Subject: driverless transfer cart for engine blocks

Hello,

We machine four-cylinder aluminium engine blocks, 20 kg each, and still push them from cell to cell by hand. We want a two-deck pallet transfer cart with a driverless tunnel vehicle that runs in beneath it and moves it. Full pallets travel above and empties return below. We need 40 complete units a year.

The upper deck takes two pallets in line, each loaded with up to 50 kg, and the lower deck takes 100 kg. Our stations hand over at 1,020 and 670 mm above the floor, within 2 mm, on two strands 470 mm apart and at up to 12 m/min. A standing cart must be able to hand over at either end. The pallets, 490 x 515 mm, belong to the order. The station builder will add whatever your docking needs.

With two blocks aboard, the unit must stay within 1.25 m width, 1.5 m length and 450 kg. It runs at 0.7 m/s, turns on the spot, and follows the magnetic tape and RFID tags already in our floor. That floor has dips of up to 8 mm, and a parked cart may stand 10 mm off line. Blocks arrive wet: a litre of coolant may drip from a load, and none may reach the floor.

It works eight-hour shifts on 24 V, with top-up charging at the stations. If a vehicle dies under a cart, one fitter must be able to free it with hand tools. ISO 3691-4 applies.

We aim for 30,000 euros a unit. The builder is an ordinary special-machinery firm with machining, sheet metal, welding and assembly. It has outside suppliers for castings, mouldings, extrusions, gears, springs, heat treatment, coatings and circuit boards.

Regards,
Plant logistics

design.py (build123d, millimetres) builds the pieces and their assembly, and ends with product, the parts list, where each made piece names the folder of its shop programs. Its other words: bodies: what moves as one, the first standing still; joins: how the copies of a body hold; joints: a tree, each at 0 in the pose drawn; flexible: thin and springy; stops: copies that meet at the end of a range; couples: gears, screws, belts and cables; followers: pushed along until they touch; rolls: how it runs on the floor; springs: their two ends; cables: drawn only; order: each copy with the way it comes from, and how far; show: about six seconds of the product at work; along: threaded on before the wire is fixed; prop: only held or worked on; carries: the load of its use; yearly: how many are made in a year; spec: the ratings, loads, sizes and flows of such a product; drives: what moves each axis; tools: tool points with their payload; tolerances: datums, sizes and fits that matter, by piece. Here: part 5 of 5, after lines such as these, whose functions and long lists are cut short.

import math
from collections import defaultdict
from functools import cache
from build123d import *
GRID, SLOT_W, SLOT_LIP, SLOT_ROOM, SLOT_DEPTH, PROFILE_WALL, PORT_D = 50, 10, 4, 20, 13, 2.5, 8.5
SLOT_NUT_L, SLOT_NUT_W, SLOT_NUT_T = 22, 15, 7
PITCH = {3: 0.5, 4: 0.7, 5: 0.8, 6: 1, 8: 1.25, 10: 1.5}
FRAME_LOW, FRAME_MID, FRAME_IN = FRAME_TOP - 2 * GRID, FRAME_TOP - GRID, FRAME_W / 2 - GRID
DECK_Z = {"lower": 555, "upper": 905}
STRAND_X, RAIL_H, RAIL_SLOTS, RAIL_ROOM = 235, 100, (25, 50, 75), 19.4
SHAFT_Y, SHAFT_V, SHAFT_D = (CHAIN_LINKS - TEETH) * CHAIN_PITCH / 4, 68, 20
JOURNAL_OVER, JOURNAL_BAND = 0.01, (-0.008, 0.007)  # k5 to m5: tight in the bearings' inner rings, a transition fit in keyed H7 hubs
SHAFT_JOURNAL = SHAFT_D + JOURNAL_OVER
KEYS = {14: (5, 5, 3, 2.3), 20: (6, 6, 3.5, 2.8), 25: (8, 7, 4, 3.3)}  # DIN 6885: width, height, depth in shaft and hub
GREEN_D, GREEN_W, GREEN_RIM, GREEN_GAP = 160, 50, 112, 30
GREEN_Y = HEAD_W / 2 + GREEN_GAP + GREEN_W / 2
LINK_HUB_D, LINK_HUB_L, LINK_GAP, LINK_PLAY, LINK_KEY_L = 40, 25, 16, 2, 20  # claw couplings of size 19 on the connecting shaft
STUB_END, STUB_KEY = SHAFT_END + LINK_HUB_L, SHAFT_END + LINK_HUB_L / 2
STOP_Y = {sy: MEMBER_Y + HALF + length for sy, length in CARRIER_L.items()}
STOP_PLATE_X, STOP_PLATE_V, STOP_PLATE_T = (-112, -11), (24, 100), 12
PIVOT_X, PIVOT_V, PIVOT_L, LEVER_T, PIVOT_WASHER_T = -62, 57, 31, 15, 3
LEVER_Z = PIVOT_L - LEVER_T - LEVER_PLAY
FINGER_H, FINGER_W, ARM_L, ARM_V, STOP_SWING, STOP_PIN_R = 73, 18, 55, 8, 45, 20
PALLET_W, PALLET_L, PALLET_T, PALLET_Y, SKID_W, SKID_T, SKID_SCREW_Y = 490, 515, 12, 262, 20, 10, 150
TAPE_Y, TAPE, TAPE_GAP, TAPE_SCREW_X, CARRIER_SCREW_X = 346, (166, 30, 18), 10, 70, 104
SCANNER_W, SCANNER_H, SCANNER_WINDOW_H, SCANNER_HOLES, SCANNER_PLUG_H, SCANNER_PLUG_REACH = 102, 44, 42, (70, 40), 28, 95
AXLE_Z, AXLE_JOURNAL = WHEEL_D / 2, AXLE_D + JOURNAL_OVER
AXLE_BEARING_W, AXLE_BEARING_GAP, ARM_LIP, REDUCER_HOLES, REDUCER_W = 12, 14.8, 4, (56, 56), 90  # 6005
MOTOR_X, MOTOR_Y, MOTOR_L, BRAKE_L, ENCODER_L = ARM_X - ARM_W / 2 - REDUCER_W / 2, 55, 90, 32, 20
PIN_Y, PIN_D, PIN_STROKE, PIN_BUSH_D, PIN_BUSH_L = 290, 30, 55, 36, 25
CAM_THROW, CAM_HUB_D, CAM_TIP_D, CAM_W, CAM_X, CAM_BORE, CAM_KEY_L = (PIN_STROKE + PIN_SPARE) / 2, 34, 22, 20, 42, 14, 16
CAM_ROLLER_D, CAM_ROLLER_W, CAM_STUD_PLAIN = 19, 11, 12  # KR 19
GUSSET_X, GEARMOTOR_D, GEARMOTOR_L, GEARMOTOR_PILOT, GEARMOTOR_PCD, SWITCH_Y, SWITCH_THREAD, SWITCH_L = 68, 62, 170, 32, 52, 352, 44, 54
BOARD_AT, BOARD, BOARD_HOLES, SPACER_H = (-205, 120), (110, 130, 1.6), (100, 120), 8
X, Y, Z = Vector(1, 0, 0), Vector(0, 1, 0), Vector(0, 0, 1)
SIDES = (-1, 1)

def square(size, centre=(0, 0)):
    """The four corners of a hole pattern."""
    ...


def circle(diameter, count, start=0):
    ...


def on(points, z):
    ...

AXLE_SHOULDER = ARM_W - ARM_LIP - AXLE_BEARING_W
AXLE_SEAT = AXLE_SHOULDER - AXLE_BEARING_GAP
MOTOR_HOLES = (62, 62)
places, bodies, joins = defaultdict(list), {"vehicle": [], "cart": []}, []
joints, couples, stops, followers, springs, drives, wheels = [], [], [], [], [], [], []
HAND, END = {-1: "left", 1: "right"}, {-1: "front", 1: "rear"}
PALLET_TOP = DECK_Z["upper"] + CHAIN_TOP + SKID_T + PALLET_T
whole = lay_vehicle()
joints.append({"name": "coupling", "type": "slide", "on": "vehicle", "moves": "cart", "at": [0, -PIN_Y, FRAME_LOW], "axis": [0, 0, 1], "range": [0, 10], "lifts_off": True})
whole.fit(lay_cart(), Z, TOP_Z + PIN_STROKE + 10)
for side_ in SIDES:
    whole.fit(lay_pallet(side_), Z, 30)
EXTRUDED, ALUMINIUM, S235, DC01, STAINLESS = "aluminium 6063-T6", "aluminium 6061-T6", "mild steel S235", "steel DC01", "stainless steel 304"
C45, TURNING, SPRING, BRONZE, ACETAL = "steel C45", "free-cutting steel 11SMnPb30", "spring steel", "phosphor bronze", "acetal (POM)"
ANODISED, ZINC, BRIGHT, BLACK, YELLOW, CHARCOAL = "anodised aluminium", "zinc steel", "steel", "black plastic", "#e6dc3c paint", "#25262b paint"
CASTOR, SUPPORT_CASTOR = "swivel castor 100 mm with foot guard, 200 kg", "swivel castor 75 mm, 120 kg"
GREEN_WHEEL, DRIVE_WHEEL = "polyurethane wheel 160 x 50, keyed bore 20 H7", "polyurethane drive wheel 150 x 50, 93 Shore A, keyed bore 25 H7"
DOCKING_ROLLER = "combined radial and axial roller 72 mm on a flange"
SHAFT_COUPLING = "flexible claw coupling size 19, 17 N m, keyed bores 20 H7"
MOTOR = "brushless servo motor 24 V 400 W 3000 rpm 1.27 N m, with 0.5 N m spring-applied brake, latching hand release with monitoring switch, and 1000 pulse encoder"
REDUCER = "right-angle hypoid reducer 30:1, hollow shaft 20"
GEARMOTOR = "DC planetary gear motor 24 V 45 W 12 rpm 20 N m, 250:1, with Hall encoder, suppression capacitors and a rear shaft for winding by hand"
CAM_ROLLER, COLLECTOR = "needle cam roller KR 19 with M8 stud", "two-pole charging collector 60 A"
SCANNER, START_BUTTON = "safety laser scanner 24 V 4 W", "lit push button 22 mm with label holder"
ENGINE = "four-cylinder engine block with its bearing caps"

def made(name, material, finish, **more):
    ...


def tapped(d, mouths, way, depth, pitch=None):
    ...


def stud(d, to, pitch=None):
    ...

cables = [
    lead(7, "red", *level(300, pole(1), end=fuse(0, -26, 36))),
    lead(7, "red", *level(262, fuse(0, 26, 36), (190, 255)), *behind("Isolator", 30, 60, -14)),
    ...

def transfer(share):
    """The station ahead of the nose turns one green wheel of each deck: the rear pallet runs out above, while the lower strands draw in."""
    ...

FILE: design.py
def journals(d, *zs):
    """Seats of bearings and hubs along a shaft, each gauged opposite the keyways."""
    return {"features": [{"at": [-d / 2, 0, z], "size": list(JOURNAL_BAND), "ra": 0.8} for z in zs]}


product = {
    "name": "Tunnel AGV with a two-deck engine block transfer cart",
    "yearly": 40,
    "pieces": {
        **made("Side rail", EXTRUDED, ANODISED),
        **made("End rail", EXTRUDED, ANODISED),
        **made("Cross beam", EXTRUDED, ANODISED),
        **made("Tie bar", EXTRUDED, ANODISED),
        **made("Leg", EXTRUDED, ANODISED),
        **made("Post", EXTRUDED, ANODISED),
        **made("Post beam", EXTRUDED, ANODISED),
        **made("Conveyor rail", EXTRUDED, ANODISED),
        **made("Deck member", EXTRUDED, ANODISED),
        **made("Stop carrier", EXTRUDED, ANODISED),
        **made("Rear stop carrier", EXTRUDED, ANODISED),
        **made("Angle bracket", EXTRUDED, ANODISED),
        **made("Double bracket", EXTRUDED, ANODISED),
        **made("Member bracket", EXTRUDED, ANODISED),
        **made("Post bracket", EXTRUDED, ANODISED),
        **made("Joint plate", S235, ZINC),
        **made("Foot plate", S235, BRIGHT),
        **made("Roller plate", S235, BRIGHT),
        **made("Guide angle", S235, "blackened steel"),
        **made("Tag block", ACETAL, BLACK),
        **made("Coupling angle", S235, BRIGHT),
        **made("Coupling socket", C45, "blackened steel"),
        **made("Slotted socket", C45, "blackened steel"),
        **made("Wear strip", "HDPE", BLACK),
        **made("Return strip", "HDPE", BLACK),
        **made("Sprocket", C45, "blackened steel"),
        **made("Idler shaft", C45, BRIGHT),
        **made("Wheel shaft", C45, BRIGHT),
        **made("Rear wheel shaft", C45, BRIGHT),
        **made("Rear stub shaft", C45, BRIGHT),
        **made("Connecting shaft", C45, "blackened steel"),
        **made("Wheel spacer", TURNING, ZINC),
        **made("Head plate right", ALUMINIUM, ANODISED),
        **made("Head plate left", ALUMINIUM, ANODISED),
        **made("Head cover", STAINLESS, STAINLESS),
        **made("Tensioner block", S235, ZINC),
        **made("Upper tray", STAINLESS, STAINLESS),
        **made("Lower tray", STAINLESS, STAINLESS),
        **made("Stop plate", ALUMINIUM, ANODISED),
        **made("Stop clamp", ALUMINIUM, "aluminium"),
        **made("Stop lever", S235, BRIGHT),
        **made("Rear stop lever", S235, BRIGHT),
        **made("Stop pivot", "alloy steel 42CrMo4", "blackened steel"),
        **made("Stop pin", C45, "blackened steel"),
        **made("Spring post", C45, "blackened steel"),
        **made("Stop bush", BRONZE, BRONZE),
        **made("Stop roller", ACETAL, BLACK),
        **made("Stop spring", SPRING, BRIGHT),
        **made("Reflector bracket", STAINLESS, STAINLESS),
        **made("Pallet plate", ALUMINIUM, "aluminium"),
        **made("Pallet skid", "HDPE", BLACK),
        **made("Pallet striker", S235, "blackened steel"),
        **made("Support pin", C45, "blackened steel"),
        **made("Check pin", C45, "blackened steel"),
        **made("Guide post", ACETAL, "#e6e8d2 plastic"),
        **made("Tag plate", ALUMINIUM, "aluminium"),
        **made("Pallet flag", STAINLESS, STAINLESS),
        **made("Tail cover", DC01, YELLOW),
        **made("Nose cover", DC01, YELLOW),
        **made("End skirt", DC01, CHARCOAL),
        **made("Side panel", DC01, CHARCOAL),
        **made("Lid", DC01, CHARCOAL),
        **made("Floor plate", S235, "dark grey paint"),
        **made("Bulkhead", S235, "dark grey paint"),
        **made("Side wall", S235, "dark grey paint"),
        **made("Bay wall", S235, "dark grey paint"),
        **made("Cable bridge", S235, "dark grey paint"),
        **made("Drive deck", S235, "dark grey paint"),
        **made("Castor shelf", S235, "dark grey paint"),
        **made("Motor gusset", S235, "dark grey paint"),
        **made("Swing arm left", ALUMINIUM, "aluminium"),
        **made("Swing arm right", ALUMINIUM, "aluminium"),
        **made("Swing fork", ALUMINIUM, "aluminium"),
        **made("Swing pin", C45, BRIGHT),
        **made("Swing bush", BRONZE, BRONZE),
        **made("Drive axle", C45, BRIGHT),
        **made("Axle spacer", TURNING, ZINC),
        **made("Bearing spacer", TURNING, BRIGHT),
        **made("Suspension spring", SPRING, "blackened steel"),
        **made("Spring seat", ACETAL, BLACK),
        **made("Pin block", ALUMINIUM, "aluminium"),
        **made("Pin bush", BRONZE, BRONZE),
        **made("Coupling pin", "case-hardening steel 16MnCr5", BRIGHT),
        **made("Pin foot", "alloy steel 42CrMo4", "blackened steel"),
        **made("Pin spring", SPRING, "blackened steel"),
        **made("Spring plate", S235, ZINC),
        **made("Spring rod", ACETAL, BLACK),
        **made("Pin cam", C45, "blackened steel"),
        **made("Battery tray", DC01, ZINC),
        **made("Battery strap", DC01, ZINC),
        **made("Power plate", "aluminium 5052-H32", "aluminium"),
        **made("Control plate", "aluminium 5052-H32", "aluminium"),
        **made("Sensor carrier", "aluminium 5052-H32", "aluminium"),
        **made("Reader carrier", ACETAL, BLACK),
        **made("Scanner guard", S235, CHARCOAL),
        **made("Controller board", "FR4", "green plastic"),
        "End cap": {"bought": "end cap for 50 x 100 profile", "finish": BLACK, "material": "PA6", "grams": 22},
        "Slot nut M8": {"bought": "roll-in slot nut M8 with sprung ball, for 10 mm slots", "finish": ZINC, "material": "steel", "grams": 14, "threads": tapped(8, [(0, 0, -SLOT_LIP)], -Z, SLOT_NUT_T)},
        "Slot nut M6": {"bought": "roll-in slot nut M6 with sprung ball, for 10 mm slots", "finish": ZINC, "material": "steel", "grams": 14, "threads": tapped(6, [(0, 0, -SLOT_LIP)], -Z, SLOT_NUT_T)},
        "Castor plate": {"bought": CASTOR, "finish": ZINC, "material": "steel", "grams": 260},
        "Support castor plate": {"bought": SUPPORT_CASTOR, "finish": ZINC, "material": "steel", "grams": 170},
        "Castor fork": {"bought": CASTOR, "finish": ZINC, "material": "steel", "grams": 520},
        "Support castor fork": {"bought": SUPPORT_CASTOR, "finish": ZINC, "material": "steel", "grams": 340},
        "Castor wheel": {"bought": CASTOR, "finish": "#24488f plastic", "material": "TPU", "grams": 330},
        "Support castor wheel": {"bought": SUPPORT_CASTOR, "finish": "#b5651d plastic", "material": "TPU", "grams": 210},
        "Docking flange": {"bought": DOCKING_ROLLER, "finish": "blackened steel", "material": "steel", "grams": 820},
        "Docking roller": {"bought": DOCKING_ROLLER, "finish": BRIGHT, "material": "steel", "grams": 420},
        "Coded tag": {"bought": "coded safety transponder 42 x 42", "finish": "#d8202a plastic", "material": "PBT-GF30", "grams": 25},
        "Reflector": {"bought": "prism reflector 84 mm", "finish": "white plastic", "material": "acrylic", "grams": 35},
        "Chain": {"bought": "roller chain 08B-1, 202 links", "finish": "blackened steel", "material": "steel", "grams": 1800},
        "Shaft coupling hub": {"bought": SHAFT_COUPLING, "finish": "blackened steel", "material": "steel", "grams": 200, "threads": tapped(5, [(LINK_HUB_D / 2, 0, -LINK_HUB_L / 2)], -X, (LINK_HUB_D - SHAFT_D) / 2 - KEYS[SHAFT_D][3])},
        "Shaft coupling spider": {"bought": SHAFT_COUPLING, "finish": BLACK, "material": "TPU", "grams": 9},
        "Green wheel centre": {"bought": GREEN_WHEEL, "finish": "aluminium", "material": "aluminium", "grams": 650},
        "Green tyre": {"bought": GREEN_WHEEL, "finish": "#0b7a5e plastic", "material": "TPU", "grams": 590},
        "Drive wheel centre": {"bought": DRIVE_WHEEL, "finish": "dark grey paint", "material": "cast iron", "grams": 2100},
        "Drive tyre": {"bought": DRIVE_WHEEL, "finish": "#b5651d plastic", "material": "TPU", "grams": 350},
        "Head bearing outer ring": {"bought": "BEARING 6204-2RS C3", "finish": "blackened steel", "material": "steel"},
        "Head bearing inner ring": {"bought": "BEARING 6204-2RS C3", "material": "steel"},
        "Axle bearing outer ring": {"bought": "BEARING 6005-2RS C3", "material": "steel"},
        "Axle bearing inner ring": {"bought": "BEARING 6005-2RS C3", "material": "steel"},
        "Circlip": {"bought": "circlip DIN 471 20 x 1.2", "finish": BRIGHT, "material": "spring steel", "flexible": True, "grams": 2},
        "E-clip": {"bought": "DIN6799 12"},
        "Key 6x6x20": {"bought": "parallel key DIN 6885 A 6x6x20", "finish": BRIGHT, "material": "steel"},
        "Key 6x6x28": {"bought": "parallel key DIN 6885 A 6x6x28", "finish": BRIGHT, "material": "steel"},
        "Key 6x6x40": {"bought": "parallel key DIN 6885 A 6x6x40", "finish": BRIGHT, "material": "steel"},
        "Key 8x7x36": {"bought": "parallel key DIN 6885 A 8x7x36", "finish": BRIGHT, "material": "steel"},
        "Key 5x5x16": {"bought": "parallel key DIN 6885 A 5x5x16", "finish": BRIGHT, "material": "steel"},
        "Dowel 6x16": {"bought": "ISO2338 6x16"},
        "Wheel washer": {"bought": "washer 8.4 x 32 x 3", "finish": ZINC, "material": "steel"},
        "Pilot washer": {"bought": "washer 8.4 x 32 x 3", "finish": ZINC, "material": "steel"},
        "Washer M10": {"bought": "ISO7089 M10", "finish": ZINC},
        "Nut M4": {"bought": "ISO4032 M4", "finish": ZINC},
        "Nut M5": {"bought": "ISO4032 M5", "finish": ZINC},
        "Nut M8": {"bought": "ISO4032 M8", "finish": ZINC},
        "Nut M12": {"bought": "ISO4035 M12x1", "finish": ZINC},
        "Ring nut M22": {"bought": "lock nut M22x1.5", "finish": BLACK, "material": "PA6", "threads": tapped(22, [(0, 0, 0)], Z, 6, 1.5)},
        "Ring nut M50": {"bought": "lock nut M50x1.5", "finish": BLACK, "material": "PA6", "threads": tapped(50, [(0, 0, 0)], Z, 6, 1.5)},
        "Pivot washer": {"bought": "washer 8.4 x 21 x 3", "finish": ZINC, "material": "steel"},
        "Shoulder screw, thread lock": {"bought": "shoulder screw ISO 7379 10 x 16, M8", "finish": ZINC, "material": "steel", "threads": stud(8, -12)},
        "Engine block": {"bought": ENGINE, "finish": "aluminium", "material": "aluminium", "grams": 17000, "prop": True},  # the load, which the engine plant supplies and the cart maker does not buy
        "Main bearing cap": {"bought": ENGINE, "finish": "#3a3633 paint", "material": "cast iron", "grams": 600, "prop": True},
        "Reducer case": {"bought": REDUCER, "finish": "grey paint", "material": "aluminium", "grams": 2300, "threads": tapped(6, on(square(REDUCER_HOLES), 0), -Z, 14) + tapped(5, [(MOTOR_Y, y, z - REDUCER_W / 2) for y, z in square(MOTOR_HOLES)], -X, 10)},
        "Reducer output": {"bought": REDUCER, "finish": BRIGHT, "material": "steel", "grams": 750},
        "Reducer input": {"bought": REDUCER, "finish": BRIGHT, "material": "steel", "grams": 110},
        "Motor stator": {"bought": MOTOR, "finish": "black paint", "material": "steel", "grams": 1700},
        "Motor rotor": {"bought": MOTOR, "finish": BRIGHT, "material": "steel", "grams": 800},
        "Motor brake": {"bought": MOTOR, "finish": ZINC, "material": "steel", "grams": 600},
        "Brake release switch": {"bought": MOTOR, "finish": BLACK, "material": "PBT-GF30", "grams": 10},
        "Motor encoder": {"bought": MOTOR, "finish": BLACK, "material": "PA6", "grams": 80},
        "Pin gearmotor": {"bought": GEARMOTOR, "finish": ZINC, "material": "steel", "grams": 2000, "threads": tapped(5, on(circle(GEARMOTOR_PCD, 4, 45), 0), -Z, 12)},
        "Pin gearmotor shaft": {"bought": GEARMOTOR, "finish": BRIGHT, "material": "steel", "grams": 90},

        "Pin gearmotor rotor": {"bought": GEARMOTOR, "finish": BRIGHT, "material": "steel", "grams": 400},
        "Cam stud, thread lock": {"bought": CAM_ROLLER, "finish": BRIGHT, "material": "steel", "grams": 18, "threads": [{"male": True, "d": 8, "pitch": PITCH[8], "from": [0, 0, -CAM_STUD_PLAIN], "to": [0, 0, -CAM_W]}]},
        "Cam roller": {"bought": CAM_ROLLER, "finish": BRIGHT, "material": "steel", "grams": 14},
        "Pin switch": {"bought": "inductive switch M12 24 V PNP, 4 mm", "finish": "nickel", "material": "brass", "grams": 25, "threads": stud(12, SWITCH_THREAD, 1)},
        "Battery": {"bought": "LiFePO4 battery 25.6 V 60 Ah with BMS protection and thermistor", "finish": "#27508f plastic", "material": "ABS", "grams": 14500},
        "Motor driver": {"bought": "BLDC servo driver 24 V 20 A, 40 A peak, with CAN, two-channel safe torque off and encoder output", "finish": "black paint", "material": "aluminium", "grams": 520},
        "Contactor": {"bought": "DC contactor 24 V 100 A with coil suppressor and mirror contact", "finish": BLACK, "material": "PBT-GF30", "grams": 280},
        "Fuse holder": {"bought": "fuse holder with 60 A main fuse, 7.5 A pin motor fuse and 5 A control fuse", "finish": BLACK, "material": "PBT-GF30", "grams": 130},
        "Safety controller": {"bought": "two-channel safety controller 24 V 3 W, with speed monitor for two encoders and six two-pole safe outputs of 2 A", "finish": "#f2c500 plastic", "material": "PC", "grams": 320},
        "Board spacer": {"bought": "hexagon spacer M3 x 8, male and female", "finish": "brass", "material": "brass", "threads": stud(3, -4) + tapped(3, [(0, 0, SPACER_H)], -Z, 6)},
        "Tape sensor": {"bought": "magnetic tape sensor 24 V 1 W, CAN", "finish": BLACK, "material": "ABS", "grams": 160, "threads": tapped(4, [(s * TAPE_SCREW_X, 0, 0) for s in SIDES], -Z, 10)},
        "Tag reader": {"bought": "RFID reader 24 V 2 W, CAN", "finish": "#f2c500 plastic", "material": "PBT-GF30", "grams": 230},
        "Charging base": {"bought": COLLECTOR, "finish": BLACK, "material": "PA6", "grams": 170},
        "Charging contact": {"bought": COLLECTOR, "finish": "copper", "material": "copper", "grams": 110},
        "Laser scanner": {"bought": SCANNER, "finish": "#f2c500 paint", "material": "aluminium", "grams": 600, "threads": tapped(5, on(square(SCANNER_HOLES, (0, 20)), 0), Z, 10)},
        "Scanner window": {"bought": SCANNER, "finish": BLACK, "material": "PC", "grams": 150},
        "Start button": {"bought": START_BUTTON, "finish": BLACK, "material": "PA6", "grams": 35, "threads": stud(22, -20, 1.5)},
        "Start button cap": {"bought": START_BUTTON, "finish": "#0c8a62 plastic", "material": "PC", "grams": 3},
        "Start button label": {"bought": START_BUTTON, "finish": "white plastic", "material": "PC", "grams": 1},
        "Pendant socket": {"bought": "round 14-pole panel socket for the hand pendant", "finish": "nickel", "material": "aluminium", "grams": 40, "threads": stud(22, -20, 1.5)},
        "Sounder": {"bought": "panel sounder 24 V 2 W", "finish": BLACK, "material": "ABS", "grams": 110, "threads": stud(50, -20, 1.5)},
        "Stop button": {"bought": "emergency stop button 22 mm, two break contacts", "finish": "#d8202a plastic", "material": "PA6", "grams": 60, "threads": stud(22, -20, 1.5)},
        "Mode switch": {"bought": "key switch 22 mm, automatic and manual, one make and one break contact", "finish": BLACK, "material": "PA6", "grams": 70, "threads": stud(22, -20, 1.5)},
        "Isolator": {"bought": "battery isolator switch 100 A", "finish": "#d8202a plastic", "material": "PA6", "grams": 140, "threads": stud(50, -20, 1.5)},
        "Radio": {"bought": "panel-mount Wi-Fi to CAN radio 24 V 1.7 W", "finish": BLACK, "material": "PC", "grams": 85, "threads": stud(50, -20, 1.5)},
        "Washer M8": {"bought": "ISO7089 M8", "finish": ZINC},
        "Washer M6": {"bought": "ISO7089 M6", "finish": ZINC},
        "Battery pad": {"bought": "self-adhesive foam rubber strip 30 x 4", "finish": "black rubber", "material": "foam"},
        "Window trim": {"bought": "edge trim for 6 mm plate", "finish": "black rubber", "material": "rubber EPDM"},
        "Cable tie": {"bought": "cable tie 4.8 x 200", "finish": BLACK, "material": "PA6", "flexible": True},
        "Charge diode": {"bought": "ideal diode module 24 V 60 A", "finish": "black paint", "material": "aluminium", "grams": 110},
        "Lead grommet": {"bought": "oval cable grommet 130 x 60", "finish": "black rubber", "material": "rubber EPDM"},
        "Cap screw M6x50": {"bought": "ISO4762 M6x50", "finish": ZINC},
        "Cap screw M5x16": {"bought": "ISO4762 M5x16", "finish": ZINC},
        "Wheel bolt M8x20, thread lock": {"bought": "ISO4017 M8x20", "finish": "brass"},  # yellow passivated zinc
        "Countersunk screw M5x16, thread lock": {"bought": "ISO10642 M5x16", "finish": ZINC},
        "Cap screw M8x20, thread lock": {"bought": "ISO4762 M8x20", "finish": ZINC},
        "Hex bolt M6x10, thread lock": {"bought": "ISO4017 M6x10", "finish": ZINC},
        "Hex bolt M6x12, thread lock": {"bought": "ISO4017 M6x12", "finish": ZINC},
        "Draw screw M6x110, thread lock": {"bought": "ISO4017 M6x110", "finish": ZINC},
        "Hex bolt M6x16, thread lock": {"bought": "ISO4017 M6x16", "finish": ZINC},
        "Button screw M5x12, thread lock": {"bought": "ISO7380 M5x12", "finish": ZINC},
        "Cap screw M8x25, thread lock": {"bought": "ISO4762 M8x25", "finish": ZINC},
        "Cap screw M4x8, nylon patch": {"bought": "ISO4762 M4x8", "finish": ZINC},
        "Button screw M5x10, nylon patch": {"bought": "ISO7380 M5x10", "finish": ZINC},
        "Button screw M4x10, nylon patch": {"bought": "ISO7380 M4x10", "finish": ZINC},
        "Cap screw M3x6, nylon patch": {"bought": "ISO4762 M3x6", "finish": ZINC},
        "Cap screw M5x35": {"bought": "ISO4762 M5x35", "finish": ZINC},
        "Black screw M5x8, thread lock": {"bought": "ISO7380 M5x8", "finish": "blackened steel"},
        "Cap screw M8x20": {"bought": "ISO4762 M8x20", "finish": ZINC},
        "Countersunk screw M10x30": {"bought": "ISO10642 M10x30", "finish": ZINC},
        "Hex bolt M8x16, thread lock": {"bought": "ISO4017 M8x16", "finish": ZINC},
        "Cap screw M8x16": {"bought": "ISO4762 M8x16", "finish": ZINC},
        "Hex bolt M8x20": {"bought": "ISO4017 M8x20", "finish": ZINC},
        "Cap screw M6x16": {"bought": "ISO4762 M6x16", "finish": ZINC},
        "Button screw M8x16": {"bought": "ISO7380 M8x16", "finish": ZINC},
        "Cap screw M6x14, thread lock": {"bought": "ISO4762 M6x14", "finish": ZINC},
        "Cap screw M8x35": {"bought": "ISO4762 M8x35", "finish": ZINC},
        "Cap screw M4x20, nylon patch": {"bought": "ISO4762 M4x20", "finish": ZINC},
        "Set screw M5x20, thread lock": {"bought": "ISO4026 M5x20", "finish": ZINC},
        "Set screw M5x8, thread lock": {"bought": "ISO4026 M5x8", "finish": ZINC},
        "Set screw M4x8, thread lock": {"bought": "ISO4026 M4x8", "finish": ZINC},
        "Cap screw M8x45, thread lock": {"bought": "ISO4762 M8x45", "finish": ZINC},
        "Cap screw M10x55": {"bought": "ISO4762 M10x55", "finish": ZINC},
        "Hex bolt M5x30": {"bought": "ISO4017 M5x30", "finish": ZINC},
        "Cap screw M6x22": {"bought": "ISO4762 M6x22", "finish": ZINC},
        "Button screw M8x12, thread lock": {"bought": "ISO7380 M8x12", "finish": ZINC},
        "Black screw M4x16, nylon patch": {"bought": "ISO7380 M4x16", "finish": "blackened steel"},
        "Countersunk screw M5x20, thread lock": {"bought": "ISO10642 M5x20", "finish": ZINC},
        "Countersunk screw M8x25, thread lock": {"bought": "ISO10642 M8x25", "finish": ZINC},
        "Countersunk screw M8x30, thread lock": {"bought": "ISO10642 M8x30", "finish": ZINC},
        "Button screw M5x16, thread lock": {"bought": "ISO7380 M5x16", "finish": ZINC},
    },
    "bodies": bodies,
    "joins": joins,
    "joints": joints,
    "stops": stops,
    "couples": couples,
    "followers": followers,
    "springs": springs,
    "drives": drives,
    "rolls": {"along": [0, 1, 0], "wheels": wheels},
    "tools": [{"on": f"Pallet plate-{k + 1}", "at": [0, s * PALLET_Y, PALLET_TOP], "payload_kg": 50} for k, s in enumerate(SIDES)],
    "tolerances": {"Drive axle": journals(AXLE_JOURNAL, AXLE_SEAT - AXLE_BEARING_W / 2, AXLE_SHOULDER + AXLE_BEARING_W / 2),
                   "Idler shaft": journals(SHAFT_JOURNAL, 0), "Wheel shaft": journals(SHAFT_JOURNAL, 0),
                   "Rear wheel shaft": journals(SHAFT_JOURNAL, 0, -STUB_KEY), "Rear stub shaft": journals(SHAFT_JOURNAL, 0, STUB_KEY)},
    "cables": cables,
    "order": whole.steps,
    "show": [
        {"move": {"roll": 600}, "seconds": 1.8},
        {"move": {"upper rear stop": STOP_SWING, "lower rear stop": STOP_SWING}, "seconds": 0.5},
        {"move": transfer(1), "seconds": 1.4},
        {"move": transfer(0), "seconds": 1.2},
        {"move": {"upper rear stop": 0, "lower rear stop": 0}, "seconds": 0.4},
        {"move": {"front cam": 180, "rear cam": 180}, "seconds": 1},
    ],
    "carries": [{"on": ["Pallet plate-1", "Pallet plate-2"], "newtons": 1000}, {"on": ["Wear strip-1", "Wear strip-2"], "newtons": 1000}],
    # The mass is an estimate, with pallets and blocks. One charge gives about 7.4 hours; the rest of the shift comes from top-ups at the station
    "spec": {"grams": 350000, "volts": 24, "watts": 850, "run_hours": 8,
             # The cam only draws the pin down; the spring raises it
             "work": [{"drive": f"{end} cam", "by": "motor", "out": f"{end} pin", "travel": PIN_STROKE, "newtons": 20, "rated": 20000} for end in END.values()],
             "loads": [{"on": "Coupling pin-1", "newtons": 2000, "way": [0, 1, 0], "at": [0, -PIN_Y, FRAME_LOW]},
                       *[{"on": lever, "newtons": 1500, "way": [0, sy, 0],  # a full pallet that runs into it at 12 m/min
                          "at": [sy * (FINGER_W / 2 - PIVOT_X), sy * (STOP_Y[sy] + STOP_PLATE_T + LEVER_Z), DECK_Z["upper"] + PIVOT_V + FINGER_H - 3]} for sy, lever in zip(SIDES, ("Stop lever-2", "Rear stop lever-2"))],
                       {"on": "Green tyre-1", "newtons": 300, "way": [0, -1, 0], "at": [-STRAND_X - GREEN_Y, SHAFT_Y + GREEN_D / 2, DECK_Z["lower"] + SHAFT_V]}]},
}
